**Round two-deck robot car chassis kit**

**Who and why**
- We sell learning kits online to schools and hobbyists. Buyers add their own controller, battery and motor driver.
- Returns come from stripped drives, scratched parts and kits that won't go together.

**Use**
- Carries 150 g of electronics on indoor floors.
- At least 0.5 m/s on the level at 6 V, loaded. Climbs a 10° ramp.
- Turns on the spot inside a 160 mm circle.
- Runs on 3 to 6 V, at most 2 A peak per motor.
- A wheel held by hand at 6 V for five seconds must not break the drive.

**Size and mass**
- Built: within 120 x 120 x 70 mm, 180 g without electronics.
- Packed: inside a 150 x 120 x 40 mm carton.

**Must fit**
- Common hobby (TT) gearmotors and wheels, as spares: output shaft 5.4 mm, 3.7 mm across two flats, 36.8 mm over both ends; two M3 holes 17.5 mm apart, 20.7 mm from the shaft.
- An Arduino Uno: M3 holes 48.2 mm apart at one end and 27.9 mm at the other, about 52 mm between the pairs.
- A 9 g micro servo: body 23.2 x 12.5 mm, M2 holes 27.8 mm apart, horn about 5 mm off the body's middle, to stand on the car's centre line.
- 26 mm encoder discs, added later on the shafts' inner ends.
- Other add-ons on M3 screws.

**Building and teaching**
- Built with a cross-head screwdriver and a small spanner; no soldering.
- The drive opens with a screwdriver for gear lessons. We publish its tooth counts, so its inside must not change between batches.
- No sharp edges. Finishes survive parts rubbing together in the parcel.

**Volume and cost**
- 20,000 kits a year.
- Sells at about €25; packed kit cost at most €9.

## Design

**What the floor asks**

The car may weigh 180 g and carries 150 g. I expect to land near 150 g, so I work with 0.3 kg. On the 10° ramp it needs 0.3 x 9.81 x sin 10° = 0.51 N. With 60 mm wheels that is 0.008 N·m at each of two wheels, and I double it for drag. The hard case is the held wheel, where the drive sees everything that the motor can give.

Four driven wheels would need no support at the tail. But two more gearmotors and wheels add about 80 g, which breaks the mass limit, and the cost aim won't stand two more drives. Undriven wheels at the tail would scrub sideways in every turn. So I drive two wheels and carry the tail on a ball.

The turning circle places the axle. With the ball at x = 47 mm, measured from the middle of the decks, an axle near the front rim at x = -40 would sweep a 189 mm circle. An axle at the middle would leave the motors sticking out behind the decks and the load balanced over the wheels. At x = -16 the furthest point, the caster's flange, is 70.6 mm from the turning centre, which gives a 141 mm circle. The wheelbase is 63 mm, and I estimate the car's own weight to act 20 mm behind the axle.

A 40 mm wheel would be lighter, but with the drive between the decks it would put the lower deck 6.5 mm above the floor, too low even for an 8 mm ball. With 60 mm wheels the deck's underside stands at 16.5 mm.

**Forty-eight to one between the decks**

A 130-size brushed motor turns at 9,600 rpm on 6 V and draws 1.5 A stalled, inside the 2 A limit. To reach 0.5 m/s the wheel needs 159 rpm, so the ratio must stay under 60. I take 48:1, for 200 rpm and 0.63 m/s unloaded. At 0.4 A the wheel gets 0.042 N·m, against the 0.016 that the ramp asks. Stalled, it gets 0.23 N·m.

Catalogue gearmotors would bolt in and probably cost less. But their insides are not ours to fix, and the brief wants published tooth counts and a drive that survives a held wheel. I make the gearbox and keep the catalogue faces.

Two stages of about 7:1 would need 55-tooth wheels, 28 mm across even at module 0.5, and would push the decks further apart. Four stages fit a case 22.4 mm high: 8:24 through a crown gear that turns the corner, then 10:36, 11:22 and 9:20. The module grows with the torque, from 0.5 to 0.8. At stall the last mesh carries 0.228 / 0.008 = 28.5 N. Over a 2.55 mm face at module 0.8, with a form factor of 0.3, that is 47 MPa at the root. Acetal yields at about 65 MPa, so it holds a steady stall, without much to spare. A hand that stops a running wheel adds the armature's jolt, which isn't worked out yet.

The gears are moulded acetal and the case is moulded ABS, in two halves that part where they meet. The output shaft runs in plain bores of the case, about 16 mm apart. Each has 0.15 mm of play, so the wheel can lean by about half a degree. Ball bearings would cure that, but the cost aim rules them out. The shaft is in two pieces, joined by a steel pin pressed into blind seats. The second gear runs on the pin's ground middle. The pin's knurled ends measure 2.5 ±0.03 mm and the seats 2.4 ±0.04 mm, so the fit is always 0.03 to 0.17 mm tight.

The motor slides into a collar at the end of the case, and a TPU strap hooks over a lug on each half. The strap is 0.8 mm too short, so it pulls the motor home. The same gearbox serves both sides, turned over.

**Two decks from one die**

The case is 22.4 mm high, so a 24 mm gap leaves 0.8 mm above and below. In 1 mm steel the two decks would weigh about 90 g and take the car past 190 g. Acrylic would be light, but it cracks from its screw holes when a parcel is dropped. I choose 1.5 mm aluminium 5052, at about 23 g a deck. Both decks are the same stamping, so one die makes 40,000 a year. They are tumbled to take the edges off, then anodised, which resists rubbing in the bag.

A 100 mm circle cut to 86 mm across two flats leaves 3.5 mm to the tyres. The holes follow the brief: Uno, servo window, M3 holes and slots. A cross-shaped opening at each side lets a 26 mm encoder disc dip into the deck.

Four brass hexagon pillars hold the decks apart. Each gearbox is screwed to an upright plate of the same sheet, with two tabs into each deck. The tabs alone would let the plate turn by 0.4° in its slots. So its shoulders are 24.1 mm apart against 24.0 mm pillars, and the deck screws clamp it. The plate's two holes are tapped M3, since loose nuts behind it would need the spanner each time the drive is opened. Tightened to 0.08 N·m, a screw pulls with about 150 N. Over some 10 mm² of thread in the 1.5 mm sheet that is 15 MPa, and the alloy shears at about 140 MPa. The screws are 25 mm long, as 20 mm would reach only 1.2 mm into the plate.

**Wheels and tail**

The wheels are moulded ABS with a double-flatted socket and one screw. Silicone tyres are moulded 1 mm small in the bore and stretched over a ridge, which brings the tread to about 61 mm. With the load on the middle of the top deck, each tyre carries about 1 N. Even at a friction of 1 it slips at 0.03 N·m, so on the floor the wheels spin long before the gears see stall torque.

A swivel caster has to swing round whenever the car reverses, and that kicks the tail aside. An 8 mm nylon ball has no such habit. It turns against a PTFE pad, in an acetal cup moulded round a brass stem.

**Leads, building and repair**

Each motor comes with red and black leads about 150 mm long, soldered at the factory. They pass under the strap, which takes the tugs, and end in a two-way 2.54 mm plug. The plugs reach the top deck through the servo window, or through the 15 mm centre hole when a servo is fitted.

The buyer gets finished gearmotors and a finished caster. Plates go on the gearboxes, and pillars and caster on the lower deck. The gearmotors then stand in their slots, the top deck goes over the tabs, and the wheels go on last. Four screws free the top deck and both drives. To open a gearbox, take off the wheel, the two mounting screws, the strap and two case screws. With the motor drawn back, the gears lift out as a stack. The pressed pin holds part of it together, so a worn second gear means changing that whole group.

**Against the brief**

- Built size: met, 105 x 109 x 61 mm, with the caster's flange and stretched tyres.
- Mass: about 150 g by estimate, to be weighed.
- Carton: met. Gearmotors on the decks, with the wheels beside them, stack about 26 mm high. Deck and wheels take 86 + 61 = 147 of the 150 mm, one wheel on the other.
- Speed with load: met by calculation, about 0.6 m/s, to be timed.
- Ramp: torque met, 0.042 against 0.016 N·m. The caster's flange clears the foot of the ramp by 0.7 mm. Grip is to be tested.
- Turning circle: met, 141 mm.
- Supply: 3 V met, with 0.10 N·m at a stall against the ramp's 0.016. Peak current met at a stall, 1.5 A. Missed in an instant reversal from full speed, where 5.4 V of back-EMF adds to the 6 V over 4 ohms: 2.9 A. This stays open: the building guide must tell the buyer to take at least one second from full speed ahead to full speed astern. That asks about 0.02 N·m of each wheel, armature included, which the motor gives below 0.4 A.
- Held wheel: the teeth hold a steady stall on paper; the jolt must be worked out before release. The pinion's grip on its shaft, and the motor, which turns 9 W into heat meanwhile, are to be tested.
- TT shaft and holes: met, 5.4 and 3.7 mm, 36.8 mm over both ends; holes 17.5 mm apart, 20.7 mm from the shaft. Servo: met, 0.15 mm from the head of the deck screw behind it, and 0.3 mm from the pillar if that turns a flat to it; a corner would touch. Uno: met; one hole is 0.3 mm off, and with the board shifted by half of that every screw still passes. Encoder disc: met if the nearest pillar turns a flat to it, 0.65 mm away, as holes, slots and shaft have about 0.4 mm of play; a corner, 0.3 mm away, could touch, so the guide must show this flat and the one beside the servo. M3 add-ons: met.
- Tools and no soldering: met. Opening the drive: met, with its plate bolted on too, since the mounting screws turn in the plate's tapped holes. Fixed tooth counts: met.
- Edges and finish: to be tested on tumbled, anodised samples.
- Volume: met by dies and moulds. Cost: not costed; the packed kit must be priced against the €9 before release. One deck die, one gearbox for both sides, plain bores and a ball at the tail serve it.

Some weak spots stay open. The caster cup clears the floor by only 2 mm, so a door strip stops it, and on a very slick floor the ball slides instead of rolling. The seller has yet to say whether door strips count; if so, the tail needs a bigger ball. The caster's nut is plain and only its torque holds it, and the same goes for the motor screws in the tapped plates. Those have three threads in soft sheet, which will wear if a drive is opened very often. The nut must become a self-locking one, the screws need a locking patch, and the plates need pressed-in steel nuts unless their threads outlast a test of repeated opening. Batteries belong towards the tail: with the load at the middle, the weight acts about 18 mm behind the axle and an estimated 40 mm up, so on the level braking above 18 / 40 = 0.45 g lifts the caster, and nose-first down the 10° ramp 0.45 cos 10° - sin 10° = 0.27 g is enough. So the guide must also spread each stop over half a second, which is 0.13 g.

design.py (build123d, millimetres) builds the pieces and their assembly, and ends with product, the parts list, where each made piece names the folder of its shop programs. Its other words: bodies: what moves as one, the first standing still; joins: how the copies of a body hold; joints: a tree, each at 0 in the pose drawn; couples: gears, screws, belts and cables; rolls: how it runs on the floor; cables: drawn only; order: each copy with the way it comes from, and how far; show: about six seconds of the product at work; along: threaded on before the wire is fixed; yearly: how many are made in a year; spec: the ratings, loads, sizes and flows of such a product; drives: what moves each axis; tools: tool points with their payload; tolerances: datums, sizes and fits that matter, by piece. Part 1 of 2:

FILE: design.py
"""Two-deck round robot chassis: two 48:1 gearmotors between anodised decks, two spoked wheels and a ball caster."""
from collections import namedtuple
from math import acos, cos, hypot, pi, radians, sin, sqrt, tan

from build123d import *


# ---- Chassis; the caster end is +x, the left wheel is at -y
wheel_d, wheel_w, overall_w = 60, 8, 109
axle_x, axle_z = -16, wheel_d / 2
wheel_y = (overall_w - wheel_w) / 2
left_wheel_angle, right_wheel_angle = 208, 270
sheet, deck_gap = 1.5, 24
lower_deck_z, upper_deck_z = axle_z - deck_gap / 2 - sheet, axle_z + deck_gap / 2

# ---- Fasteners
m3, m3_pitch = 3, 0.5
m3_hole, m3_tap_drill = 3.2, 2.5
m3_head_d, m3_head_h = 5, 1.8  # small pan head
nut_af, nut_h = 5.5, 2.4  # ISO 4032
deck_screw_l, motor_screw_l = 6, 25
tapper_d, tapper_pitch = 2, 0.6  # thread-forming screws for plastics
tapper_pilot, tapper_hole = 1.6, 2.2
tapper_head_d, tapper_head_h, tapper_point = 3.5, 1.3, 1.2
washer_d, washer_t = 5.3, 0.4
case_screw_l, wheel_screw_l = 14, 8
lead_in, small_lead_in = 0.3, 0.2
draft, bore_draft = 1, 0.6  # degrees, on moulded walls and in bores
skin = 0.05  # how far a short round wall leans

# ---- Gearbox; x runs from the output axis toward the motor, z along the output axis toward the wheel
case_w, case_t, case_front = 22.4, 18.8, -11.2
case_rear, case_r, case_edge_r = 26, 4, 0.5
case_wall, room_r = 1.2, 0.6
case_room = case_t / 2 - case_wall
collar_d, collar_t, collar_end = 22.2, 17.4, 38.6
collar_edge_r, collar_blend_r = 2, 0.5
motor_play, nose_play = 0.2, 0.05  # round the 130-size can and its nose
crush_rib_w, crush_rib_pitch = 0.6, 9.6  # ribs in the collar grip the flats of the can
mount_x, mount_pitch, mount_boss_d = 20.7, 17.5, 5.4  # the TT gearmotor's mounting holes
case_screw_x, case_screw_pitch, case_screw_seat_d = 23.3, 11, 3.7  # set clear of the mounting holes, to leave a wall that fills
case_screw_boss_d, pilot_depth = 4.6, 7.7
hook_nose, hook_post, hook_top_end = 30.4, 32.3, 33.6
hook_heel, hook_w, hook_under = 36, 5, 9.7
hook_top, hook_back_r, hook_hollow_r = 10.8, 1.2, 3.5
hook_window_w = 5.6  # under the hook, for the mould's core
peg_d, peg_h, peg_boss_d = 1.8, 2, 4.1
peg_play, seat_play = 0.1, 0.04  # pegs and gear pin slide in, since greased ABS cracks under a press fit
peg_places = [(-8.6, side * 8.6) for side in (-1, 1)]
coring_d, coring_x, coring_pitch = 1.5, 24.2, 18.4
eye_l, eye_w, eye_t = 5, 5, 2.5
eye_hole, eye_x = 2.8, -13.7
nub_d, nub_h = 4.2, 1.8  # locating boss over the gear pin
bush_d, bush_h = 7.6, 0.6
pin_d, pin_l, pin_play = 2, 18, 0.1  # the gear pin, ISO 2338
gear_pin_z, pin_boss_d = -8, 4.6
shaft_pin_l, pin_seat = 16.5, 5  # the shaft pin bottoms in both its seats, which sets the second gear's end play
journal_d, knurled_d = 2.8, 2.5  # its ground middle, on which the second gear runs, and its knurled ends
pin_grip, seat_floor = 0.1, 1  # interference over the straight knurl of 0.5 pitch; wall between seat and screw hole
knurl_band, seat_band = 0.03, 0.04  # plus or minus, on the diameters of the knurl and of its seats
shaft_d, shaft_flats, shaft_end = 5.4, 3.7, 18.4  # the TT gearmotor's output shaft
flats_from, shaft_play = 10.6, 0.15
thrust_d, inner_bush_d, inner_bush_z = 7.2, 8.4, -5

# ---- Gear train: 8:24 crown, then 10:36, 11:22 and 9:20 spur, 48:1 in all
# The module grows with the torque: at a hard stall the roots bear about 50 MPa at most.
# The shifts leave 0.05 of backlash with the bearings centred, and about 0.2 once the load has taken up their play.
# The teeth are long, so that each mesh keeps a contact ratio over 1.2 even then.
Gear = namedtuple("Gear", "module teeth shift tip_d root_d")
pressure_angle, gear_centres = 20, 11.6
root_round = 0.8  # height of the arc in a root, over half the width of the gap
motor_pinion, crown_teeth = Gear(0.5, 8, 0.48, 5.4, 3.05), 24
crown_pinion, second_wheel = Gear(0.5, 10, 0.6, 6.5, 3.9), Gear(0.5, 36, -0.55, 19, 16.4)
second_pinion, third_wheel = Gear(0.7, 11, 0.2, 9.45, 6.1), Gear(0.7, 22, -0.25, 16.8, 13.45)
third_pinion, output_wheel = Gear(0.8, 9, 0.2, 9.25, 5.6), Gear(0.8, 20, -0.3, 17.3, 13.65)
crown_ratio = crown_teeth / motor_pinion.teeth
second_ratio = second_wheel.teeth / crown_pinion.teeth
third_ratio = third_wheel.teeth / second_pinion.teeth
output_ratio = output_wheel.teeth / third_pinion.teeth
total_ratio = crown_ratio * second_ratio * third_ratio * output_ratio
end_play, rim_w = 0.15, 1.2
second_w, third_w, output_w = 2, 1.7, 2.55
web_depth, second_hub_r, crown_web = 0.6, 4.9, 1.5
crown_d, crown_backlash = 14, 0.05
crown_root, crown_knee, crown_tip = -2.85, -2.55, -1.68
crown_inner_r, crown_outer_r = 6, 6.8
crown_z, third_z, output_z = crown_root - crown_web, 3.3, 5.4
inner_shaft_z = output_z + 2 * pin_seat - shaft_pin_l
second_z, stack_top = inner_shaft_z + end_play, case_room - end_play
pinion_l, pinion_x = 6.5, 16.5
pinion_hub_l, pinion_grip = 3.3, 0.02  # only the thick hub grips the knurled shaft; under the teeth the bore is free
gate_r, gate_count = 5.4, 3
dimple_d, dimple_depth = 1.6, 0.4  # each pin gate tears off below the gear's face

# ---- Motor, 130 size; z runs along the shaft toward the gearbox, the flats face x
can_d, can_t, can_l = 20.1, 15.1, 20
can_wall, cap_l = 0.5, 5
cap_r, cap_edge_r = 3, 0.8
nose_d, nose_l, cap_boss_d = 6.15, 1.7, 9.6
cap_boss_l, cap_boss_flat = 2, 3.7
motor_shaft_d, motor_shaft_front = 2, 9.5
motor_shaft_rear, motor_bore = 28.7, 2.04
knurl_ribs, knurl_l, knurl_h = 12, 2.7, 0.05  # on the shaft, under the pinion's hub
cap_notch_w, cap_notch_r = 3.2, 8.6
can_tab_w, can_tab_l = 2.4, 1.5
magnet_r, magnet_z = 6.8, -2.5
magnet_l, magnet_half_angle = 13, 48
armature_r, armature_z, armature_l = 6.4, -4.5, 9
pole_w, shoe_t, pole_gap = 1.8, 1, 1.8
core_d = 4
coil_t, coil_from, coil_to = 1.4, 2.2, 4.8
commutator_d, commutator_z, commutator_l = 3.6, -23.5, 5
riser_d, riser_l = 6, 1
brush_t, brush_w = 0.2, 1.8
brush_z, terminal_y = -22, 7.6
volts, idle_rpm, stage_efficiency = 6, 9600, 0.9
idle_amps, running_amps, stall_amps = 0.15, 0.4, 1.5

# ---- Motor strap
strap_t, strap_w, strap_ring_d = 0.8, 8.4, 15.8
strap_tab_w, strap_tab_from, strap_tab_to = 11.6, 30, 39.2
strap_window_w, strap_window_to, strap_corner_r = 6, 36.8, 1
strap_mark_d, strap_mark_x, strap_mark_h = 3.4, 41, 0.1  # a round ejector pad on each leg
strap_stretch = 0.8  # the strap is this much too short, and pulls the motor home
strap_knee = 43  # up to here the legs stand off the can, over the leads

# ---- Motor plate
plate_w, tab_w = 18, 5
tab_pitch, tab_l = 10, 1.3
tab_play, tab_end_play, tab_slot_r = 0.1, 0.15, 0.1  # across and along the slot; the plate can turn 0.4 degrees before it is clamped
plate_squeeze = 0.1  # the shoulders are taller than the pillars, so the deck screws spring the decks onto them
shoulder_y = (deck_gap + plate_squeeze) / 2
gearbox_y = 32.5
plate_x, plate_y = axle_x + mount_x, gearbox_y - case_t / 2 - sheet / 2

# ---- Deck
deck_d, deck_flats, centre_hole_d = 100, 86, 15
slot_w, punch_r = 3, 0.3
caster_x = 47
pillar_places = [(-40, 0), (40, 0), (0, -15), (0, 15)]
rim_holes = [(caster_x, 0), (-caster_x, 0), *[(x, y) for x in (-33, 33) for y in (-33, 33)]]
paired_holes = [(axle_x, 5.6), (axle_x, 26.4), (-8.2, 8.5), (-8.2, 23.4), (-12.5, 33), (12.5, 33), (20.4, 7.9), (20.4, 19.8)]
uno_holes = [(-31.7, -24.8), (-30.4, 23.4)]  # front pair of the Arduino Uno pattern
deck_holes = [*pillar_places, *rim_holes, *uno_holes, *[(x, side * y) for x, y in paired_holes for side in (-1, 1)]]
servo_x, servo_y, servo_w = 31.1, -5.2, 12.6  # 9 g micro servo, 23.2 x 12.5 at most, with M2 screws
servo_l, servo_pitch, servo_hole_d = 23.4, 27.8, 2.2
servo_holes = [(servo_x, servo_y + side * servo_pitch / 2) for side in (-1, 1)]
arc_slot_r, arc_slot_from, arc_slot_span = 46, 8.5, 25
arc_slot_starts = [arc_slot_from, 180 - arc_slot_from - arc_slot_span, 180 + arc_slot_from, -arc_slot_from - arc_slot_span]
slot_y = 10
deck_slots = [(-31.3, -14.1, 0), (13.6, 21, 0), *[(a, b, side * slot_y) for a, b in ((-38.3, -25.9), (9.6, 16.8)) for side in (-1, 1)]]  # from, to, y
side_slots = [(0, 38.1, 12.5, 2.6), (0.3, 26.4, 7.5, 2.8)]  # x, y, length, width
cross_y, cross_l, cross_w = 16, 17.8, 4.6  # room for an encoder disc and its fork
cross_arm_l, cross_arm_w, cross_shift = 14, 6, 0.4

# ---- Pillars and caster
hex_af, hex_chamfer = 4.7, 0.3
pillar_thread, pillar_drilled, mouth_chamfer = 6, 8.5, 0.15
stem_hex_l, stem_thread_l = 6, 6
relief_d, relief_w = 2.3, 1.4  # thread relief
ball_d, ball_play, lip_d = 8, 0.3, 7.2  # the lip is hot-swaged over the ball
lip_t, swage_room_d = 0.85, 12.2
pad_d, pad_t = 4, 0.5  # the ball turns against a PTFE pad
stem_neck_d, stem_neck_l = 3, 0.8
stem_head_d, stem_head_l = 4.2, 0.7
cup_top = lower_deck_z - stem_hex_l
cup_bottom, cup_d, cup_foot_d = 2, 13, 13.4
flange_d, flange_t, cup_edge_r = 15.2, 1.3, 0.4

# ---- Wheel and tyre; z points outward from the middle of the tread
rim_bore_d, rim_d, rim_draft = 47.4, 51.2, 0.2
ridge_d, ridge_w, rim_edge_r = 55.6, 3, 0.4  # the ridge keeps the tyre on
tyre_stretch, seam_depth = 1, 0.2  # the tyre's bore is moulded 2 % under the rim's size
spokes, spoke_t, spoke_root_w = 5, 3.7, 6.8
spoke_tip_w, spoke_edge_r, spoke_blend_r = 5.4, 0.5, 0.8
spoke_slot_w, spoke_slot_from = 2.2, 11
spoke_slot_to, spoke_slot_r = 22.3, 0.8
hub_d, hub_face, hub_back = 17.6, 2, -3
hub_hole_d, hub_hole_pitch = 3, 12.8
hub_boss_d, hub_boss_end, hub_pocket_d = 8.4, -5, 14.6
hub_bar_w, socket_play = 5.2, 0.1
socket_floor = gearbox_y + shaft_end - wheel_y
tread_ribs, rib_h, rib_root_w = 180, 0.4, 0.65
rib_tip_w, rib_l, shoulder_r = 0.45, 6, 0.9

# ---- Leads and plugs
plug_pitch, plug_l = 2.54, 14  # 2.54 mm jumper housing
lead_d, lead_bend = 1.1, 4
tuck_x, tuck_pitch = 40.9, 3  # where the leads pass under the strap, from the axle
left_plug = Location((21.5, 8, 32), (0, 0, 122)) * Rot(0, -20, 0)
right_plug = Location((5, 8.5, lower_deck_z + sheet + plug_pitch / 2), (0, 0, 180))
# each pair of leads lies in one loose loop behind the axle
left_slack = [(20, -6, 29), (10, 2, 26), (1, -1.5, 22.5), (2, -9, 20.5), (11, -14, 20), (23, -14.5, 19.8), (32.5, -11.5, 21.5), (33.5, -1.5, 22), (27.5, 3, 26.5)]
right_slack = [(29, 8, 31), (32, -3, 31), (27.5, -12, 31), (17, -15, 34), (8, -10, 38), (4, 0, 38), (6.5, 11, 34), (14, 18, 28.5), (20.5, 15, 23.5), (16, 9, 20.2)]

UP = (Align.CENTER, Align.CENTER, Align.MIN)
DOWN = (Align.CENTER, Align.CENTER, Align.MAX)


# ======== Sketches that several pieces share

def flatted(d, across):
    """A circle with two flats that face x."""
    with BuildSketch() as outline:
        Circle(d / 2)
        Rectangle(across, 2 * d, mode=Mode.INTERSECT)
    return outline.sketch


def hexagon(across):
    """A hexagon with flats that face y."""
    with BuildSketch() as outline:
        RegularPolygon(across / 2, 6, major_radius=False)
    return outline.sketch


def cap_boss_outline(play=0.0):
    """The motor's rear bearing boss, with its flat toward +x."""
    with BuildSketch() as outline:
        Circle((cap_boss_d + play) / 2)
        with Locations((cap_boss_flat + play / 2, 0)):
            Rectangle(cap_boss_d, cap_boss_d, align=(Align.MIN, Align.CENTER), mode=Mode.SUBTRACT)
    return outline.sketch


def half_tooth(gear, r):
    """Half the angle that an involute tooth takes up at radius r, in radians."""
    alpha = radians(pressure_angle)
    at_r = acos(min(gear.module * gear.teeth / 2 * cos(alpha) / r, 1))
    return (pi / 2 + 2 * gear.shift * tan(alpha)) / gear.teeth + (tan(alpha) - alpha) - (tan(at_r) - at_r)


def spur(gear):
    """An involute gear's outline with fully rounded roots, and a tooth on +x."""
    root_r, tip_r, step = gear.root_d / 2, gear.tip_d / 2, 2 * pi / gear.teeth
    foot_r = root_r + root_round * root_r * (step / 2 - half_tooth(gear, root_r))
    start_r = max(foot_r, gear.module * gear.teeth / 2 * cos(radians(pressure_angle)))
    radii = [start_r + (tip_r - start_r) * (k / 4) ** 1.5 for k in range(5)]

    def point(r, tooth, side):
        angle = tooth * step + side * half_tooth(gear, r)
        return r * cos(angle), r * sin(angle)

    with BuildSketch() as outline:
        with BuildLine():
            for k in range(gear.teeth):
                for side in (-1, 1):
                    Spline(*[point(r, k, side) for r in radii])
                    if start_r > foot_r:
                        Line(point(foot_r, k, side), point(start_r, k, side))
                ThreePointArc(point(tip_r, k, -1), point(tip_r, k, 0), point(tip_r, k, 1))
                ThreePointArc(point(foot_r, k, 1), point(root_r, k + 0.5, 0), point(foot_r, k + 1, -1))
        make_face()
    return outline.sketch


def turned(*corners):
    """Half a section through the z axis, from corners (r, z)."""
    with BuildSketch(Plane.XZ) as section:
        with BuildLine():
            Polyline(*corners, close=True)
        make_face()
    return section.sketch


def bore_section(d, z0, z1, chamfer_low=0.0, chamfer_high=0.0, taper=0.0):
    """Half the section of a hole of diameter d halfway up, with a lead-in at either mouth; a positive taper narrows it upward."""
    r0, r1 = (d / 2 + way * (z1 - z0) / 2 * tan(radians(taper)) for way in (1, -1))
    low = [(r0 + chamfer_low, z0), (r0, z0 + chamfer_low)] if chamfer_low else [(r0, z0)]
    high = [(r1, z1 - chamfer_high), (r1 + chamfer_high, z1)] if chamfer_high else [(r1, z1)]
    return turned((0, z0), *low, *high, (0, z1))


def bore(*sizes, **more):
    """The same hole as a solid, to be cut at several places."""
    with BuildPart() as pin:
        revolve(bore_section(*sizes, **more), Axis.Z)
    return pin.part


def rim_slots():
    """The deck's four curved slots."""
    with BuildSketch() as slots:
        for start in arc_slot_starts:
            with BuildLine(mode=Mode.PRIVATE) as path:
                CenterArc((0, 0), arc_slot_r, start, arc_slot_span)
            SlotArc(path.edge(), slot_w)
    return slots.sketch


def deck_openings():
    """The deck's side slots, crosses and servo window."""
    with BuildSketch() as openings:
        for side in (-1, 1):
            for x, y, length, width in side_slots:
                with Locations((x, side * y)):
                    Rectangle(length, width)
            with Locations((axle_x + cross_shift, side * cross_y)):
                Rectangle(cross_l, cross_w)
            with Locations((axle_x, side * cross_y)):
                Rectangle(cross_arm_w, cross_arm_l)
        with Locations((servo_x, servo_y)):
            Rectangle(servo_w, servo_l)
        fillet(openings.vertices(), punch_r)
    return openings.sketch


def tab_slots():
    """The deck's slots for both motor plates."""
    with BuildSketch() as slots:
        with Locations((plate_x, 0)):
            with GridLocations(tab_pitch, 2 * plate_y, 2, 2):
                RectangleRounded(tab_w + tab_end_play, sheet + tab_play, tab_slot_r)
    return slots.sketch


# ======== Chassis

def make_deck():
    with BuildPart() as deck:
        with BuildSketch() as blank:
            Circle(deck_d / 2)
            Rectangle(2 * deck_d, deck_flats, mode=Mode.INTERSECT)
            fillet(blank.vertices().filter_by(lambda v: abs(v.Y) > 1), sheet)
        extrude(amount=sheet)
        extrude(deck_openings(), amount=sheet, dir=(0, 0, 1), mode=Mode.SUBTRACT)
        extrude(tab_slots(), amount=sheet, dir=(0, 0, 1), mode=Mode.SUBTRACT)
        with BuildSketch():
            for a, b, y in deck_slots:
                with Locations(((a + b) / 2, y)):
                    SlotCenterToCenter(b - a, slot_w)
        extrude(amount=sheet, mode=Mode.SUBTRACT)
        extrude(rim_slots(), amount=sheet, dir=(0, 0, 1), mode=Mode.SUBTRACT)
        Hole(centre_hole_d / 2)
        with Locations(*deck_holes):
            Hole(m3_hole / 2)
        with Locations(*servo_holes):
            Hole(servo_hole_d / 2)
    return deck.part


def plate_outline():
    """The motor plate, with two tabs for each deck."""
    with BuildSketch() as outline:
        Rectangle(plate_w, 2 * shoulder_y)
        with GridLocations(tab_pitch, 0, 2, 1):
            Rectangle(tab_w, deck_gap + 2 * tab_l)
        tab_corners = outline.vertices().filter_by(lambda v: abs(v.Y) > (deck_gap + tab_l) / 2)
        shoulders = outline.vertices().filter_by(lambda v: abs(v.X) > plate_w / 2 - tab_play)
        fillet(tab_corners + shoulders, sheet / 2)
    return outline.sketch


def make_motor_plate():
    with BuildPart() as plate:
        extrude(plate_outline(), amount=sheet, dir=(0, 0, 1))
        with GridLocations(0, mount_pitch, 1, 2):
            Hole(m3 / 2)  # tapped for the motor screws
    return plate.part


hex_corner_r = hex_af / sqrt(3)


def make_pillar():
    with BuildPart() as pillar:
        extrude(hexagon(hex_af), amount=deck_gap)
        r, c = hex_af / 2, 2 * hex_chamfer
        revolve(turned((0, 0), (r, 0), (r + c, c), (r + c, deck_gap - c), (r, deck_gap), (0, deck_gap)), Axis.Z, mode=Mode.INTERSECT)
        point = m3_tap_drill / 2 / tan(radians(59))
        for end, way in ((0, 1), (deck_gap, -1)):
            hole = [(0, 0), (m3 / 2 + mouth_chamfer, 0), (m3 / 2, mouth_chamfer), (m3 / 2, pillar_thread), (m3_tap_drill / 2, pillar_thread), (m3_tap_drill / 2, pillar_drilled), (0, pillar_drilled + point)]
            revolve(turned(*[(r, end + way * z) for r, z in hole]), Axis.Z, mode=Mode.SUBTRACT)
    return pillar.part


# ======== Caster

stem_foot = ball_d + pad_t - lower_deck_z  # the pad bears on this end of the stem
stem_hex_end = stem_foot + stem_head_l + stem_neck_l


def make_caster_stem():
    """The shoulder at z = 0 bears under the lower deck; the cup is moulded round neck and head."""
    with BuildPart() as stem:
        extrude(hexagon(hex_af), amount=stem_hex_end, dir=(0, 0, 1))
        revolve(turned((0, 0), (relief_d / 2, 0), (relief_d / 2, relief_w), (m3 / 2, relief_w), (m3 / 2, stem_thread_l - lead_in),
                       (m3 / 2 - lead_in, stem_thread_l), (0, stem_thread_l)), Axis.Z)
        neck = stem_foot + stem_head_l
        revolve(turned((0, stem_foot), (stem_head_d / 2, stem_foot), (stem_head_d / 2, neck), (stem_neck_d / 2, neck),
                       (stem_neck_d / 2, stem_hex_end), (0, stem_hex_end)), Axis.Z)
    return stem.part


def caster_cup(mouth_d):
    """The cup, with its lip leaning in to mouth_d. The origin is the ball's centre."""
    top, bottom, socket_r = cup_top - ball_d / 2, cup_bottom - ball_d / 2, (ball_d + ball_play) / 2
    root, mouth_r = bottom + flange_t, mouth_d / 2
    lip_end = root - flange_t * (socket_r + lip_d / 2 + lip_t) / (socket_r + mouth_r + lip_t)  # the lip keeps its volume
    with BuildPart() as cup:
        revolve(turned((0, bottom), (flange_d / 2, bottom), (flange_d / 2 - skin, bottom + flange_t), (cup_foot_d / 2, bottom + flange_t),
                       (cup_d / 2, top), (0, top)), Axis.Z)
        fillet(cup.edges().filter_by(GeomType.CIRCLE).filter_by(lambda e: e.center().Z > bottom + lead_in), cup_edge_r)
        revolve(turned((0, bottom), (swage_room_d / 2 + lead_in, bottom), (swage_room_d / 2 - lead_in, root), (socket_r, root), (socket_r, 0), (0, 0)), Axis.Z, mode=Mode.SUBTRACT)
        revolve(turned((socket_r, root), (mouth_r, lip_end), (mouth_r + lip_t, lip_end), (socket_r + lip_t, root)), Axis.Z)
        with BuildSketch(Plane.XZ):
            Circle(socket_r)
            Rectangle(socket_r, socket_r, align=Align.MIN, mode=Mode.INTERSECT)
        revolve(axis=Axis.Z, mode=Mode.SUBTRACT)
        Cylinder(stem_head_d / 2, ball_d / 2 + pad_t, align=UP, mode=Mode.SUBTRACT)
        with Locations((0, 0, lower_deck_z - ball_d / 2)):
            add(make_caster_stem(), mode=Mode.SUBTRACT)
    return cup.part


def make_caster_cup():
    return caster_cup(lip_d)


def make_caster_pad():
    with BuildPart() as pad:
        Cylinder(pad_d / 2, pad_t, align=UP)
    return pad.part


def make_caster_ball():
    with BuildPart() as ball:
        Sphere(ball_d / 2)
    return ball.part


# ======== Gearbox case

mount_places = [(mount_x, side * mount_pitch / 2) for side in (-1, 1)]
case_screw_places = [(case_screw_x, side * case_screw_pitch / 2) for side in (-1, 1)]


def case_outline(inset=0.0):
    """The gear room's outside at the parting face, or a line inside it."""
    with BuildSketch() as outline:
        with Locations(((case_front + case_rear) / 2, 0)):
            Rectangle(case_rear - case_front - 2 * inset, case_w - 2 * inset)
        fillet(outline.vertices().group_by(Axis.X)[0], case_r - inset)
    return outline.sketch


def gear_room():
    """The room inside the walls, less the bosses of pegs and screws."""
    with BuildSketch() as plan:
        add(case_outline(case_wall))
        for places, d in ((peg_places, peg_boss_d), (mount_places, mount_boss_d), (case_screw_places, case_screw_boss_d)):
            with Locations(*places):
                Circle(d / 2, mode=Mode.SUBTRACT)
    outline = plan.faces().sort_by(SortBy.AREA)[-1]
    with BuildPart() as room:
        extrude(outline.fillet_2d(room_r, outline.vertices()), amount=case_room, dir=(0, 0, 1), taper=draft)
        fillet(room.edges().group_by(Axis.Z)[-1], room_r / 2)
    return room.part


def motor_socket():
    """The room for the motor's can, behind the bulkhead."""
    with BuildPart() as room:
        extrude(Plane.YZ.offset(case_rear - 1) * Rot(0, 0, 90) * flatted(can_d + motor_play, can_t + motor_play), amount=collar_end, dir=(1, 0, 0))
        split(bisect_by=Plane((case_rear, 0, can_t / 2), z_dir=(cos(radians(draft)), 0, -sin(radians(draft)))))
    return room.part


def case_half():
    """What both halves share, standing on the parting face: gear room, motor collar, strap hook and mounting holes."""
    with BuildPart() as collar:
        extrude(Plane.YZ.offset(case_rear - case_wall / 2) * Rot(0, 0, 90) * flatted(collar_d, collar_t), amount=collar_end, dir=(1, 0, 0))
        fillet(collar.edges().filter_by(Axis.X).group_by(Axis.Z)[-1], collar_edge_r)
        with BuildSketch():
            Rectangle(2 * collar_end, 2 * case_w)
        extrude(amount=case_t, taper=draft, mode=Mode.INTERSECT)
    with BuildPart() as half:
        extrude(case_outline(), amount=case_t / 2, taper=draft)
        fillet(half.edges().group_by(Axis.Z)[-1], case_edge_r)
        add(collar.part)
        on_flat = half.edges().filter_by(Axis.Y).filter_by(lambda e: abs(e.center().Z - collar_t / 2) < skin)
        fillet(on_flat.sort_by(Axis.X)[0], collar_blend_r)
        add(gear_room(), mode=Mode.SUBTRACT)
        add(motor_socket(), mode=Mode.SUBTRACT)
        with BuildSketch(Plane.XY.offset(can_t / 2)):
            with Locations(((case_rear + collar_end - case_wall) / 2, 0)):
                with GridLocations(0, crush_rib_pitch, 1, 2):
                    Rectangle(collar_end - case_rear, crush_rib_w)
        extrude(amount=motor_play)
        with Locations((case_rear, 0, 0)):
            Cylinder((nose_d + nose_play) / 2, 2 * (nose_l + lead_in), rotation=(0, 90, 0), mode=Mode.SUBTRACT)
        # the core reaches the hook's underside through this window
        with Locations(((hook_nose - lead_in + hook_post) / 2, 0, can_t / 2)):
            Box(hook_post - hook_nose + lead_in, hook_window_w, case_wall, align=UP, mode=Mode.SUBTRACT)
        with BuildSketch(Plane.XZ) as hook:
            with BuildLine():
                Polyline((hook_top_end, hook_top), (hook_nose, hook_top), (hook_nose, hook_under), (hook_post, hook_under),
                         (hook_post, collar_t / 2), (hook_heel, collar_t / 2))
                RadiusArc((hook_heel, collar_t / 2), (hook_top_end, hook_top), hook_hollow_r)
            make_face()
            fillet(hook.vertices().group_by(Axis.Y)[-1].sort_by(Axis.X)[-1], hook_back_r)
            fillet(hook.vertices().group_by(Axis.Y)[-1].sort_by(Axis.X)[0], 2 * lead_in)
        extrude(amount=hook_w / 2, both=True)
        with Locations((0, 0, case_t / 2)):
            Cylinder(bush_d / 2, bush_h, align=UP)
        with Locations(*mount_places):
            add(bore(m3_hole, 0, case_t / 2, taper=bore_draft), mode=Mode.SUBTRACT)
        with Locations((coring_x, 0)):
            with GridLocations(0, coring_pitch, 1, 2):
                add(bore(coring_d, 0, case_room - lead_in, taper=bore_draft), mode=Mode.SUBTRACT)
    return half.part


def make_outer_case():
    """The half on the wheel side, which takes the screw heads."""
    with BuildPart() as case:
        add(case_half())
        with Locations((gear_centres, 0, case_t / 2)):
            Cylinder(nub_d / 2, nub_h, align=UP)
        fillet(case.edges().group_by(Axis.Z)[-1], case_edge_r)
        revolve(bore_section(shaft_d + shaft_play, case_room, case_t, lead_in), Axis.Z, mode=Mode.SUBTRACT)
        with Locations((gear_centres, 0)):
            add(bore(pin_d + seat_play, case_room, gear_pin_z + pin_l + lead_in, lead_in), mode=Mode.SUBTRACT)
        with Locations(*peg_places):
            add(bore(peg_d + peg_play, 0, peg_h + lead_in, small_lead_in), mode=Mode.SUBTRACT)
            add(bore(coring_d, peg_h, case_room - lead_in, taper=bore_draft), mode=Mode.SUBTRACT)
        with Locations(*case_screw_places):
            add(bore(tapper_hole + 0.1, 0, case_t / 2, taper=bore_draft), mode=Mode.SUBTRACT)
            add(bore(case_screw_seat_d, case_t / 2 - tapper_head_h, case_t / 2), mode=Mode.SUBTRACT)
    return case.part


def make_inner_case():
    """The half on the plate side, into which the gears are loaded."""
    with BuildPart() as case:
        add(case_half())
        for x, d, top in ((0, inner_bush_d, -inner_bush_z), (gear_centres, pin_boss_d, -crown_z)):
            with BuildSketch(Plane.XY.offset(case_room)):
                with Locations((x, 0)):
                    Circle(d / 2)
            extrude(amount=top - case_room, taper=draft)
        with Locations((case_front - eye_l, 0, 0)):
            Box(eye_l + case_wall / 2, eye_w, eye_t, align=(Align.MIN, Align.CENTER, Align.MIN))
        with Locations((eye_x, 0)):
            Hole(eye_hole / 2)
        with Locations(*peg_places):
            Cylinder(peg_d / 2, peg_h, align=DOWN)
        chamfer(case.edges().group_by(Axis.Z)[0], lead_in)
        journal_r = (shaft_d + shaft_play) / 2
        revolve(turned((0, -inner_bush_z), (journal_r + lead_in, -inner_bush_z), (journal_r, case_room - lead_in), (journal_r, case_t), (0, case_t)), Axis.Z, mode=Mode.SUBTRACT)
        with Locations((gear_centres, 0)):
            add(bore(pin_d + seat_play, -crown_z, -gear_pin_z, lead_in), mode=Mode.SUBTRACT)
        with Locations(*case_screw_places):
            add(bore(tapper_pilot, 0, pilot_depth, lead_in, taper=bore_draft), mode=Mode.SUBTRACT)
    return case.part


# ======== Gears; each stands on z = 0

def crown_tooth_section(r):
    """At radius r a crown tooth is the rack tooth that runs with the motor pinion there."""
    rolling_r = r / crown_ratio
    slope = tan(acos(motor_pinion.module * motor_pinion.teeth / 2 * cos(radians(pressure_angle)) / rolling_r))
    at_pitch = pi * r / crown_teeth - rolling_r * half_tooth(motor_pinion, rolling_r) - crown_backlash / 2
    knee, tip = (at_pitch - (z + rolling_r) * slope for z in (crown_knee, crown_tip))
    flank = [(knee, crown_root - crown_z - end_play), (knee, crown_knee - crown_z), (tip, crown_tip - crown_z)]
    with BuildSketch(Plane.YZ.offset(r)) as section:
        Polygon(*flank, *[(-y, z) for y, z in reversed(flank)], align=None)
    return section.sketch.face()


def gate_dimples():
    """The hollows in a gear's flat face in which its pin gates end."""
    with BuildPart() as dimples:
        with PolarLocations(gate_r, gate_count):
            Cone(dimple_d / 2, dimple_d / 2 - small_lead_in, dimple_depth, align=UP)
    return dimples.part


def make_motor_pinion():
    """The hub is toward the motor; the pinion is pressed on until it is flush with the shaft's end."""
    tight_r, free_r = (motor_shaft_d - pinion_grip) / 2, (motor_shaft_d + pinion_grip) / 2
    with BuildPart() as pinion:
        revolve(turned((0, 0), (motor_pinion.tip_d / 2 + 2 * skin, 0), (motor_pinion.tip_d / 2 + skin, pinion_hub_l), (0, pinion_hub_l)), Axis.Z)
        extrude(spur(motor_pinion), amount=pinion_l, dir=(0, 0, 1))
        revolve(turned((0, 0), (tight_r + lead_in, 0), (tight_r, lead_in), (tight_r, pinion_hub_l - lead_in), (free_r, pinion_hub_l), (free_r, pinion_l), (0, pinion_l)),
                Axis.Z, mode=Mode.SUBTRACT)
    return pinion.part


def make_crown_gear():
    height = third_z - end_play - crown_z
    with BuildPart() as tooth:
        loft([crown_tooth_section(r) for r in (crown_inner_r, (crown_inner_r + crown_outer_r) / 2, crown_outer_r)])
    with BuildPart() as gear:
        Cylinder(crown_d / 2, crown_web, align=UP)
        with PolarLocations(0, crown_teeth):
            add(tooth.part)
        extrude(Rot(0, 0, 180 / crown_pinion.teeth) * spur(crown_pinion), amount=second_z + second_w + 2 * end_play - crown_z, dir=(0, 0, 1))
        Cylinder(crown_pinion.tip_d / 2 + skin, crown_tip - crown_z, align=UP)
        Cylinder(crown_pinion.root_d / 2 - skin, height, align=UP)
        revolve(bore_section(pin_d + pin_play, 0, height, chamfer_low=lead_in), Axis.Z, mode=Mode.SUBTRACT)
        add(gate_dimples(), mode=Mode.SUBTRACT)
    return gear.part


def web_recess(wheel, hub_r, width):
    """Half the section of the ring that thins a wheel between hub and rim."""
    rim_r = wheel.root_d / 2 - rim_w
    return turned((hub_r, width), (hub_r + lead_in, width - web_depth), (rim_r - lead_in, width - web_depth), (rim_r, width))


def compound_gear(wheel, width, pinion, height, runs_on, hub_r=None):
    with BuildPart() as gear:
        extrude(spur(wheel), amount=width, dir=(0, 0, 1))
        if hub_r:
            revolve(web_recess(wheel, hub_r, width), Axis.Z, mode=Mode.SUBTRACT)
        extrude(spur(pinion), amount=height, dir=(0, 0, 1))
        revolve(bore_section(runs_on + pin_play, 0, height, chamfer_low=lead_in), Axis.Z, mode=Mode.SUBTRACT)
        add(gate_dimples(), mode=Mode.SUBTRACT)
    return gear.part


def make_second_gear():
    return compound_gear(second_wheel, second_w, second_pinion, output_z - end_play - second_z, journal_d, second_hub_r)


def make_third_gear():
    return compound_gear(third_wheel, third_w, third_pinion, stack_top - third_z, pin_d)


def shaft_tip(play=0.0):
    """The double-flatted end that takes the wheel, standing on its shoulder; with play, the wheel's socket."""
    with BuildPart() as tip:
        extrude(flatted(shaft_d + play, shaft_flats + play), amount=shaft_end - flats_from, taper=bore_draft)
        if not play:
            chamfer(tip.edges().group_by(Axis.Z)[-1], lead_in)
    return tip.part


thrust_l = inner_shaft_z - inner_bush_z - end_play


def shaft_pin_profile(stock=0.0):
    """Half the section of the shaft pin, as corners (r, z); stock is left on the journal for grinding."""
    end_r, middle_r = knurled_d / 2, journal_d / 2 + stock
    end = [(0, 0), (end_r - small_lead_in, 0), (end_r, lead_in), (end_r, pin_seat - lead_in), (middle_r, pin_seat)]
    return [*end, *[(r, shaft_pin_l - z) for r, z in reversed(end)]]


def make_shaft_pin():
    """It joins output gear and inner shaft into one shaft, which the case holds at both ends. Both its ends are knurled."""
    with BuildPart() as pin:
        revolve(turned(*shaft_pin_profile()), Axis.Z)
    return pin.part


def pin_socket():
    """Half the section of the shaft pin's blind seat; the knurl lets the air out."""
    return bore_section(knurled_d - pin_grip, 0, pin_seat, chamfer_low=lead_in)


def make_output_gear():
    with BuildPart() as gear:
        extrude(spur(output_wheel), amount=output_w, dir=(0, 0, 1))
        revolve(web_recess(output_wheel, thrust_d / 2 + lead_in, output_w), Axis.Z, mode=Mode.SUBTRACT)
        Cylinder(thrust_d / 2, stack_top - output_z, align=UP)
        Cylinder(shaft_d / 2, flats_from - output_z, align=UP)
        with Locations((0, 0, flats_from - output_z)):
            add(shaft_tip())
        revolve(pin_socket(), Axis.Z, mode=Mode.SUBTRACT)
        revolve(bore_section(tapper_pilot, pin_seat + seat_floor, shaft_end - output_z, chamfer_high=small_lead_in, taper=-bore_draft), Axis.Z, mode=Mode.SUBTRACT)
        add(gate_dimples(), mode=Mode.SUBTRACT)
    return gear.part


def make_inner_shaft():
    """The inboard end of the output shaft: second journal, and seat for an encoder disc."""
    base = -inner_shaft_z
    with BuildPart() as shaft:
        revolve(turned((0, 0), (thrust_d / 2 - skin, 0), (thrust_d / 2, thrust_l / 2), (thrust_d / 2 - skin, thrust_l), (shaft_d / 2 + skin, thrust_l),
                       (shaft_d / 2, case_room - lead_in - base), (shaft_d / 2, flats_from - base), (0, flats_from - base)), Axis.Z)
        with Locations((0, 0, flats_from - base)):
            add(shaft_tip())
        revolve(pin_socket(), Axis.Z, mode=Mode.SUBTRACT)
        revolve(bore_section(tapper_pilot, pin_seat + 2 * seat_floor, shaft_end - base, chamfer_high=small_lead_in, taper=-bore_draft), Axis.Z, mode=Mode.SUBTRACT)
    return shaft.part


# ======== Motor strap; the origin is the middle of its back, inside, and the legs run toward -x

strap_x = case_rear + can_l + cap_l - strap_stretch / 2  # it lies unstretched, half its stretch into the end cap and half into the hooks


def strap_path(out):
    """One side of the strap's face that lies `out` from the motor, as corners (x, z) from the free end to the back."""
    free, knee = strap_tab_from - strap_x, strap_knee - strap_x
    on_collar = collar_t / 2 + 0.02 + out
    return [(free, on_collar + (knee - free) * tan(radians(bore_draft))), (knee, on_collar), (out, can_t / 2 - 0.1 + out)]


def strap_side_view(out, radius):
    with BuildSketch(Plane.XZ) as view:
        path = strap_path(out)
        with BuildLine():
            Polyline(*path, *[(x, -z) for x, z in reversed(path)], close=True)
        make_face()
        fillet(view.vertices().group_by(Axis.X)[-1], radius)
    return view.sketch


def strap_window():
    with BuildSketch() as window:
        with Locations((strap_window_to - strap_x, 0)):
            RectangleRounded(strap_window_to - hook_post - strap_stretch / 2, strap_window_w, lead_in, align=(Align.MAX, Align.CENTER))
    return window.sketch


def make_motor_strap():
    free, shoulder, lean = strap_tab_from - strap_x, strap_tab_to - strap_x, tan(radians(draft))
    with BuildPart() as outline:
        with BuildSketch() as plan:
            edge = [(free, strap_tab_w / 2), (shoulder, strap_tab_w / 2 - (shoulder - free) * lean), (shoulder, strap_w / 2), (2 * strap_t, strap_w / 2 + shoulder * lean)]
            with BuildLine():
                Polyline(*edge, *[(x, -y) for x, y in reversed(edge)], close=True)
            make_face()
            fillet(plan.vertices().filter_by(lambda v: abs(v.Y) > (strap_w + strap_tab_w) / 4), strap_corner_r)
            add(strap_window(), mode=Mode.SUBTRACT)
        extrude(amount=case_t, both=True)
        with BuildSketch(Plane.YZ):
            Circle(strap_ring_d / 2)
        extrude(amount=2 * strap_t, both=True)
    with BuildPart() as strap:
        extrude(strap_side_view(strap_t, cap_edge_r + strap_t), amount=strap_tab_w, both=True)
        with Locations((strap_mark_x - strap_x, 0, 0)):
            Cylinder(strap_mark_d / 2, collar_t + 2 * (strap_t + skin + strap_mark_h))
        extrude(strap_side_view(0, cap_edge_r), amount=strap_tab_w, both=True, mode=Mode.SUBTRACT)
        add(outline.part, mode=Mode.INTERSECT)
        extrude(Plane.YZ * Rot(0, 0, 90) * cap_boss_outline(motor_play), amount=2 * strap_t, both=True, mode=Mode.SUBTRACT)
    return strap.part


# ======== Wheel

def make_wheel():
    hub_r, bore_r, rim_r, half = hub_d / 2, rim_bore_d / 2, rim_d / 2, wheel_w / 2
    with BuildPart() as spoke:
        with BuildSketch():
            root, tip = hub_pocket_d / 2 + lead_in, (bore_r + rim_r) / 2
            Polygon((root, -spoke_root_w / 2), (tip, -spoke_tip_w / 2), (tip, spoke_tip_w / 2), (root, spoke_root_w / 2), align=None)
        extrude(amount=spoke_t / 2, both=True, taper=2 * draft)
        with BuildSketch():
            with Locations(((spoke_slot_from + spoke_slot_to) / 2, 0)):
                RectangleRounded(spoke_slot_to - spoke_slot_from, spoke_slot_w, spoke_slot_r)
        extrude(amount=spoke_t / 2, both=True, mode=Mode.SUBTRACT)
        faces = spoke.edges().group_by(Axis.Z)
        fillet((faces[0] + faces[-1]).filter_by(lambda e: hub_r < e.center().X < bore_r), spoke_edge_r)
    with BuildPart() as hub:
        revolve(turned((0, hub_face), (hub_r - skin, hub_face), (hub_r, 0), (hub_r - skin, hub_back), (0, hub_back)), Axis.Z)
        fillet(hub.edges().filter_by(GeomType.CIRCLE).sort_by(Axis.Z)[-1], rim_edge_r)
    with BuildPart() as pockets:
        inside, outside, lean = hub_boss_d / 2 + 2 * skin, hub_pocket_d / 2, 2 * skin
        revolve(turned((inside, hub_back), (outside, hub_back), (outside - lean, socket_floor), (inside + lean, socket_floor)), Axis.Z)
        with BuildSketch(Plane.XY.offset(socket_floor)):
            Rectangle(hub_bar_w, hub_d)
        extrude(amount=hub_back - socket_floor, taper=draft, mode=Mode.SUBTRACT)
    with BuildPart() as wheel:
        side = [(bore_r + rim_draft, half), (rim_r, half), (rim_r, ridge_w / 2), (ridge_d / 2, ridge_w / 2)]
        revolve(turned((bore_r, 0), *side, *[(r, -z) for r, z in reversed(side)]), Axis.Z)
        rings = wheel.edges().filter_by(GeomType.CIRCLE).group_by(SortBy.RADIUS)
        fillet(rings[1] + rings[-1], rim_edge_r)
        with PolarLocations(0, spokes):
            add(spoke.part)
        on_bore = wheel.edges().filter_by(lambda e: all(abs(hypot(v.X, v.Y) - bore_r) < rim_draft and abs(v.Z) < spoke_t / 2 + skin for v in e.vertices()))
        fillet(on_bore.filter_by(lambda e: e.length < spoke_root_w), spoke_blend_r)
        add(hub.part)
        add(pockets.part, mode=Mode.SUBTRACT)
        with Locations((0, 0, hub_back)):
            Cylinder(hub_boss_d / 2, hub_back - hub_boss_end, align=DOWN)
        with Locations((0, 0, socket_floor - shaft_end + flats_from)):
            add(shaft_tip(socket_play), mode=Mode.SUBTRACT)
        chamfer(wheel.faces().sort_by(Axis.Z)[0].inner_wires()[0].edges(), lead_in)
        Hole(tapper_hole / 2)
        with GridLocations(0, hub_hole_pitch, 1, 2):
            add(bore(hub_hole_d, hub_back, hub_face, taper=draft), mode=Mode.SUBTRACT)
    return wheel.part


def make_tyre():
    # The bore has its moulded size; stretched on the rim, the tread grows by 0.9 mm
    seat_r, groove_r, base_r, half = (rim_d - tyre_stretch) / 2, (ridge_d - tyre_stretch) / 2, wheel_d / 2 - rib_h, wheel_w / 2
    with BuildPart() as tyre:
        side = [(groove_r, ridge_w / 2), (seat_r, ridge_w / 2), (seat_r, half - 3 * seam_depth), (rim_d / 2 + seam_depth, half), (base_r, half)]
        revolve(turned(*side, *[(r, -z) for r, z in reversed(side)]), Axis.Z)
        fillet(tyre.edges().filter_by(GeomType.CIRCLE).group_by(SortBy.RADIUS)[-1], shoulder_r)
        with BuildSketch(Plane.XY.offset(-rib_l / 2)):
            rib = [(base_r - rib_h / 4, -rib_root_w / 2), (wheel_d / 2, -rib_tip_w / 2), (wheel_d / 2, rib_tip_w / 2), (base_r - rib_h / 4, rib_root_w / 2)]
            Polygon(*[Vector(corner).rotate(Axis.Z, (k + 0.5) * 360 / tread_ribs) for k in range(tread_ribs) for corner in rib], align=None)
            Circle(base_r - rib_h, mode=Mode.SUBTRACT)
        extrude(amount=rib_l)
    return tyre.part


# ======== Bought motor, in the parts that it shows when opened

def make_motor_can():
    with BuildPart() as can:
        extrude(flatted(can_d, can_t), amount=-can_l)
        fillet(can.edges().group_by(Axis.Z)[-1], 1)
        Cylinder(nose_d / 2, nose_l, align=UP)
        extrude(Pos(0, 0, -can_wall) * flatted(can_d - 2 * can_wall, can_t - 2 * can_wall), amount=-can_l, mode=Mode.SUBTRACT)
        Hole(nose_d / 2 - can_wall)
        # two tabs are bent into the end cap's notches
        with Locations((0, 0, -can_l + can_wall / 2)):
            with PolarLocations(can_d / 2 - can_wall / 2, 2, start_angle=90):
                Box(can_wall / 2, can_tab_w, can_tab_l, align=DOWN)
        with Locations((0, 0, -can_l - can_tab_l + can_wall)):
            with PolarLocations(cap_notch_r, 2, start_angle=90):
                Box(can_d / 2 - cap_notch_r - can_wall / 4, can_tab_w, can_wall, align=(Align.MIN, Align.CENTER, Align.MAX))
    return can.part


def make_motor_bush():
    with BuildPart() as bush:
        with Locations((0, 0, -can_wall)):
            Cylinder(nose_d / 2 - can_wall, nose_l + can_wall, align=UP)
        Hole(motor_bore / 2)
    return bush.part


def make_motor_magnet():
    with BuildPart() as magnet:
        with BuildSketch(Plane.XY.offset(magnet_z)):
            add(flatted(can_d - 2 * can_wall, can_t - 2 * can_wall))
            Circle(magnet_r, mode=Mode.SUBTRACT)
            reach = can_d * tan(radians(magnet_half_angle))
            Polygon((0, 0), (reach, can_d), (-reach, can_d), align=None, mode=Mode.INTERSECT)
        extrude(amount=-magnet_l)
    return magnet.part


def make_magnet_spring():
    """A U of flat wire that pushes the two magnets apart."""
    x = can_t / 2 - can_wall
    width = 2 * (x - can_wall) / tan(radians(magnet_half_angle))
    with BuildPart() as spring:
        with BuildSketch(Plane.YZ.offset(x)):
            with Locations((0, magnet_z - magnet_l)):
                Rectangle(width, magnet_l, align=(Align.CENTER, Align.MIN))
            with Locations((0, magnet_z - magnet_l + 2 * can_wall)):
                Rectangle(width - 4 * can_wall, magnet_l, align=(Align.CENTER, Align.MIN), mode=Mode.SUBTRACT)
        extrude(amount=-can_wall)
    return spring.part


def make_motor_brush():
    """A bronze strip: solder tab on the inboard flat, and an arm that lies on the commutator."""
    back, arm = -can_t / 2, commutator_d / 2
    with BuildPart() as brush:
        with BuildSketch():
            Polygon((back, arm), (arm, arm), (arm, arm + brush_t), (back + brush_t, arm + brush_t), (back + brush_t, terminal_y + 1), (back, terminal_y + 1), align=None)
        extrude(amount=brush_w / 2, both=True)
    return brush.part


brush_places = [Location((0, 0, brush_z), (turn, 0, 0)) for turn in (0, 180)]

def make_motor_end_cap():
    back = -can_l - cap_l
    with BuildPart() as cap:
        with Locations((0, 0, back)):
            Cylinder(can_d / 2, cap_l, align=UP)
        fillet(cap.edges().group_by(Axis.Z)[0], cap_r)
        with BuildSketch(Plane.XZ):
            RectangleRounded(can_t, -2 * back, cap_edge_r)
        extrude(amount=can_d, both=True, mode=Mode.INTERSECT)
        extrude(Pos(0, 0, -can_l) * flatted(can_d - 2 * can_wall, can_t - 2 * can_wall), amount=1)
        extrude(Pos(0, 0, back) * cap_boss_outline(), amount=-cap_boss_l)
        fillet(cap.edges().group_by(Axis.Z)[0], lead_in)
        with Locations((-cap_boss_d / 4 - lead_in, 0, back - cap_boss_l)):
            Box(0.9, cap_boss_d / 2, 1, align=UP, mode=Mode.SUBTRACT)
        extrude(Pos(0, 0, commutator_z - lead_in) * flatted(can_d - 5, can_t - 4), amount=cap_l, mode=Mode.SUBTRACT)
        with Locations((0, 0, -can_l - can_tab_l + can_wall)):
            with PolarLocations(cap_notch_r, 2, start_angle=90):
                Box(cap_l, cap_notch_w, cap_l, align=(Align.MIN, Align.CENTER, Align.MAX), mode=Mode.SUBTRACT)
        add(make_motor_can(), mode=Mode.SUBTRACT)
        with Locations(*brush_places):
            add(make_motor_brush(), mode=Mode.SUBTRACT)
        Hole(motor_bore / 2, motor_shaft_rear)
    return cap.part


def make_motor_shaft():
    with BuildPart() as shaft:
        with Locations((0, 0, motor_shaft_front)):
            Cylinder(motor_shaft_d / 2, motor_shaft_front + motor_shaft_rear, align=DOWN)
        chamfer(shaft.edges().filter_by(GeomType.CIRCLE), lead_in)
        with BuildSketch(Plane.XY.offset(motor_shaft_front - pinion_l + pinion_hub_l - lead_in)):
            with PolarLocations(motor_shaft_d / 2 - knurl_h, knurl_ribs):
                RegularPolygon(2 * knurl_h, 4)
        extrude(amount=-knurl_l)
    return shaft.part


def make_motor_armature():
    """Three laminated poles, with a spacer that runs against the bush."""
    with BuildPart() as armature:
        with BuildSketch(Plane.XY.offset(armature_z)):
            Circle(armature_r)
            Circle(armature_r - shoe_t, mode=Mode.SUBTRACT)
            with PolarLocations(armature_r, 3, start_angle=60):
                Rectangle(3 * shoe_t, pole_gap, mode=Mode.SUBTRACT)
            with PolarLocations(0, 3):
                Rectangle(armature_r - shoe_t / 2, pole_w, align=(Align.MIN, Align.CENTER))
            Circle(core_d / 2)
        extrude(amount=-armature_l)
        with Locations((0, 0, armature_z)):
            Cylinder(core_d / 2 - can_wall, -armature_z - can_wall - end_play, align=UP)
        Hole(motor_shaft_d / 2)
    return armature.part


def make_motor_coil():
    with BuildPart() as coil:
        with BuildSketch(Plane.YZ.offset(coil_from)):
            with Locations((0, armature_z - armature_l / 2)):
                RectangleRounded(pole_w + 2 * coil_t, armature_l + 2 * coil_t, coil_t)
                Rectangle(pole_w, armature_l, mode=Mode.SUBTRACT)
        extrude(amount=coil_to - coil_from)
    return coil.part


def make_motor_commutator():
    """The commutator, with the flange where the coils' ends are soldered."""
    with BuildPart() as commutator:
        with Locations((0, 0, commutator_z)):
            Cylinder(commutator_d / 2, armature_z - armature_l - commutator_z, align=UP)
            with PolarLocations(commutator_d / 2, 3):
                Box(2 * brush_t, brush_t, commutator_l, align=UP, mode=Mode.SUBTRACT)
        with Locations((0, 0, commutator_z + commutator_l)):
            Cylinder(riser_d / 2, riser_l, align=UP)
        Hole(motor_shaft_d / 2, motor_shaft_rear)
    return commutator.part


def make_plug():
    """A two-way jumper housing along +x; the leads enter at x = 0."""
    with BuildPart() as plug:
        Box(plug_l, 2 * plug_pitch, plug_pitch, align=(Align.MIN, Align.CENTER, Align.CENTER))
        with GridLocations(0, plug_pitch, 1, 2):
            Box(4, 1.8, 1.8, mode=Mode.SUBTRACT)
            with Locations((plug_l, 0, 0)):
                Box(12, 1, 1, mode=Mode.SUBTRACT)
            with Locations((plug_l / 2, 0, plug_pitch / 2)):
                Box(3, 1.5, 0.6, mode=Mode.SUBTRACT)
    return plug.part


# ======== Bought fasteners

def cross_head_screw(d, length, head_d, head_h, point, washer=0.0):
    with BuildPart() as screw:
        Cylinder(head_d / 2, head_h + bool(washer) * washer_t, align=UP)
        fillet(screw.edges().sort_by(Axis.Z)[-1], head_h / 2)
        top = head_h + bool(washer) * washer_t
        if washer:
            Cylinder(washer / 2, washer_t, align=UP)
        revolve(turned((0, 0), (d / 2, 0), (d / 2, point - length), (max(d / 2 - point, 0.2), -length), (0, -length)), Axis.Z)
        for turn in (0, 90):
            with BuildSketch(Plane.XZ.rotated((0, 0, turn))):
                Polygon((-head_d * 0.29, top), (-d / 6, top - head_h * 0.7), (d / 6, top - head_h * 0.7), (head_d * 0.29, top), align=None)
            extrude(amount=d / 8, both=True, mode=Mode.SUBTRACT)
    return screw.part


def make_deck_screw():
    return cross_head_screw(m3, deck_screw_l, m3_head_d, m3_head_h, lead_in)


def make_motor_screw():
    return cross_head_screw(m3, motor_screw_l, m3_head_d, m3_head_h, lead_in)


def make_case_screw():
    return cross_head_screw(tapper_d, case_screw_l, tapper_head_d, tapper_head_h, tapper_point)


def make_wheel_screw():
    return cross_head_screw(tapper_d, wheel_screw_l, tapper_head_d, tapper_head_h, tapper_point, washer_d)


def make_nut():
    with BuildPart() as nut:
        extrude(hexagon(nut_af), amount=nut_h)
        r = nut_af / 2
        revolve(turned((m3 / 2, 0), (r, 0), (r + 0.6, 0.4), (r + 0.6, nut_h - 0.4), (r, nut_h), (m3 / 2, nut_h)), Axis.Z, mode=Mode.INTERSECT)
    return nut.part


def make_gear_pin():
    with BuildPart() as pin:
        Cylinder(pin_d / 2, pin_l, align=UP)
        chamfer(pin.edges().filter_by(GeomType.CIRCLE), 0.2)
    return pin.part


# ======== Places; copy 1 of each pair is on the left

sides = (-1, 1)
gearboxes = [Location((axle_x, side * gearbox_y, axle_z), (-90 * side, 0, 0)) for side in sides]
motors = [box * Location((case_rear, 0, 0), (0, -90, 0)) for box in gearboxes]
wheel_angles = (left_wheel_angle, right_wheel_angle)
rotors = [motor * Rot(0, 0, 180 / motor_pinion.teeth + total_ratio * angle) for motor, angle in zip(motors, wheel_angles)]


def in_gearboxes(x, y, z, turn=(0, 0, 0)):
    return [box * Location((x, y, z), turn) for box in gearboxes]


def geared(x, z, ratio, phase=0):
    """Both sides' places for what turns `ratio` times as far as the wheel."""
    return [box * Location((x, 0, z), (0, 0, phase + ratio * angle)) for box, angle in zip(gearboxes, wheel_angles)]


if __name__ == "__main__":
    deck, motor_plate, pillar = make_deck(), make_motor_plate(), make_pillar()
    inner_case, outer_case, strap, gear_pin, shaft_pin = make_inner_case(), make_outer_case(), make_motor_strap(), make_gear_pin(), make_shaft_pin()
    pinion, crown_gear, second_gear, third_gear = make_motor_pinion(), make_crown_gear(), make_second_gear(), make_third_gear()
    output_gear, inner_shaft, wheel, tyre = make_output_gear(), make_inner_shaft(), make_wheel(), make_tyre()
    can, bush, magnet, spring, end_cap, brush = make_motor_can(), make_motor_bush(), make_motor_magnet(), make_magnet_spring(), make_motor_end_cap(), make_motor_brush()
    motor_shaft, armature, coil, commutator, plug = make_motor_shaft(), make_motor_armature(), make_motor_coil(), make_motor_commutator(), make_plug()
    deck_screw, motor_screw, case_screw, wheel_screw, nut = make_deck_screw(), make_motor_screw(), make_case_screw(), make_wheel_screw(), make_nut()
    assembly = Compound(children=[
        Location((0, 0, lower_deck_z)) * deck,  # Deck-1
        Location((0, 0, upper_deck_z)) * deck,  # Deck-2
        *[Location((x, y, lower_deck_z + sheet), (0, 0, 30)) * pillar for x, y in pillar_places],  # Pillar
        *[Location((x, y, lower_deck_z), (180, 0, 0)) * deck_screw for x, y in pillar_places],  # Deck screw
        *[Location((x, y, upper_deck_z + sheet)) * deck_screw for x, y in pillar_places],  # Deck screw
        *[place * motor_plate for place in in_gearboxes(mount_x, 0, -case_t / 2 - sheet)],  # Motor plate
        *[box * Location((x, y, case_t / 2)) * motor_screw for box in gearboxes for x, y in mount_places],  # Motor screw
        Location((caster_x, 0, lower_deck_z + sheet), (0, 0, 10)) * nut,  # Nut-1
        Location((caster_x, 0, lower_deck_z)) * make_caster_stem(),  # Caster stem-1
        Location((caster_x, 0, ball_d / 2)) * make_caster_cup(),  # Caster cup-1
        Location((caster_x, 0, ball_d)) * make_caster_pad(),  # Caster pad-1
        Location((caster_x, 0, ball_d / 2)) * make_caster_ball(),  # Caster ball-1
        *[place * inner_case for place in in_gearboxes(0, 0, 0, (180, 0, 0))],  # Inner case
        *[box * outer_case for box in gearboxes],  # Outer case
        *[box * Location((x, y, case_t / 2 - tapper_head_h)) * case_screw for box in gearboxes for x, y in case_screw_places],  # Case screw
        *[place * strap for place in in_gearboxes(strap_x, 0, 0)],  # Motor strap
        *[place * gear_pin for place in in_gearboxes(gear_centres, 0, gear_pin_z)],  # Gear pin
        *[place * shaft_pin for place in geared(0, inner_shaft_z - pin_seat, 1)],  # Shaft pin
        *[rotor * Location((0, 0, case_rear - pinion_x - pinion_l)) * pinion for rotor in rotors],  # Motor pinion
        *[place * crown_gear for place in geared(gear_centres, crown_z, -total_ratio / crown_ratio)],  # Crown gear
        *[place * second_gear for place in geared(0, second_z, third_ratio * output_ratio, 180)],  # Second gear
        *[place * third_gear for place in geared(gear_centres, third_z, -output_ratio)],  # Third gear
        *[place * output_gear for place in geared(0, output_z, 1)],  # Output gear
        *[place * Rot(180, 0, 0) * inner_shaft for place in geared(0, inner_shaft_z, 1)],  # Inner shaft
        *[place * wheel for place in geared(0, wheel_y - gearbox_y, 1)],  # Wheel
        *[place * tyre for place in geared(0, wheel_y - gearbox_y, 1)],  # Tyre
        *[place * wheel_screw for place in geared(0, wheel_y - gearbox_y + hub_face, 1)],  # Wheel screw
        *[motor * can for motor in motors],  # Motor can
        *[motor * bush for motor in motors],  # Motor bush
        *[motor * Rot(0, 0, turn) * magnet for motor in motors for turn in (0, 180)],  # Motor magnet
        *[motor * spring for motor in motors],  # Magnet spring
        *[motor * end_cap for motor in motors],  # Motor end cap
        *[motor * place * brush for motor in motors for place in brush_places],  # Motor brush
        *[rotor * motor_shaft for rotor in rotors],  # Motor shaft
        *[rotor * armature for rotor in rotors],  # Motor armature
        *[rotor * Rot(0, 0, turn) * coil for rotor in rotors for turn in (0, 120, 240)],  # Motor coil
        *[rotor * commutator for rotor in rotors],  # Motor commutator
        left_plug * plug,  # Plug-1
        right_plug * plug,  # Plug-2
    ])


# ======== Product

MOTOR = f"130-size brushed DC motor 3-6 V, {idle_rpm} rpm at {volts} V, {stall_amps} A stall, knurled shaft"
ACETAL, ALLOY = "acetal (POM)", "aluminium 5052-H32"
WHITE, YELLOW, RED = "#eeece4 plastic", "#f0cf1c plastic", "#ab1c26 anodised aluminium"
pillar_face_r = (m3 + hex_af) / 4
hands = (("left", 1, -1), ("right", 2, 1))  # name, copy number, side


def made(folder, material, finish, **more):
    return {"folder": folder, "material": material, "finish": finish, **more}


def of_motor(material, finish, grams):
    return {"bought": MOTOR, "material": material, "finish": finish, "grams": grams}


def screw(name, d, pitch, length, grams):
    return {"bought": name, "material": "steel", "finish": "nickel", "grams": grams,
            "threads": [{"male": True, "d": d, "pitch": pitch, "from": [0, 0, 0], "to": [0, 0, -length]}]}


def wheel_torque(amps):
    """What the motor gives at the wheel through four stages, in N m."""
    torque_constant = volts * (1 - idle_amps / stall_amps) / (idle_rpm * pi / 30)
    return round(torque_constant * (amps - idle_amps) * total_ratio * stage_efficiency ** 4, 3)


def copies(n, piece, each=1):
    """The copies of a piece on side n, which has `each` of them."""
    return [f"{piece}-{(n - 1) * each + k + 1}" for k in range(each)]


def rotor_copies(n):
    return [f"Motor shaft-{n}", f"Motor armature-{n}", f"Motor commutator-{n}", *copies(n, "Motor coil", 3)]


def stator_copies(n):
    return [f"Motor can-{n}", f"Motor bush-{n}", f"Magnet spring-{n}", f"Motor end cap-{n}", *copies(n, "Motor magnet", 2), *copies(n, "Motor brush", 2)]


def hinge(name, x, side, axis=(0, -1, 0)):
    return {"name": name, "type": "hinge", "on": "chassis", "moves": name, "at": [x, side * gearbox_y, axle_z], "axis": list(axis)}


def put(names, way, travel):
    return {"put": names if isinstance(names, list) else [names], "from": list(way), "travel": travel}


def gearmotor_steps(hand, n, side):
    """One gearmotor with its plate, built aside. Gears and journals get silicone grease; both presses on the shaft pin run home on the floors of its seats."""
    out, inward, rear = (0, side, 0), (0, -side, 0), (1, 0, 0)
    return {"group": f"{hand} gearmotor", "steps": [
        {"put": [f"Inner case-{n}"]},
        put(f"Gear pin-{n}", out, 25),
        {"group": f"{hand} inner shaft", "steps": [{"put": [f"Inner shaft-{n}"]}, put(f"Shaft pin-{n}", out, 15)]},
        put(f"@{hand} inner shaft", out, 35),
        *[put(f"{gear}-{n}", out, 25) for gear in ("Crown gear", "Second gear", "Third gear", "Output gear", "Outer case")],
        put(copies(n, "Case screw", 2), out, 20),
        {"group": f"{hand} motor", "steps": [{"put": [*stator_copies(n), *rotor_copies(n)]}, put(f"Motor pinion-{n}", (-1, 0, 0), 10)]},
        put(f"@{hand} motor", rear, 30),
        put(f"Motor strap-{n}", rear, 30),
        put(f"Motor plate-{n}", inward, 15),
        put(copies(n, "Motor screw", 2), out, 30)]}
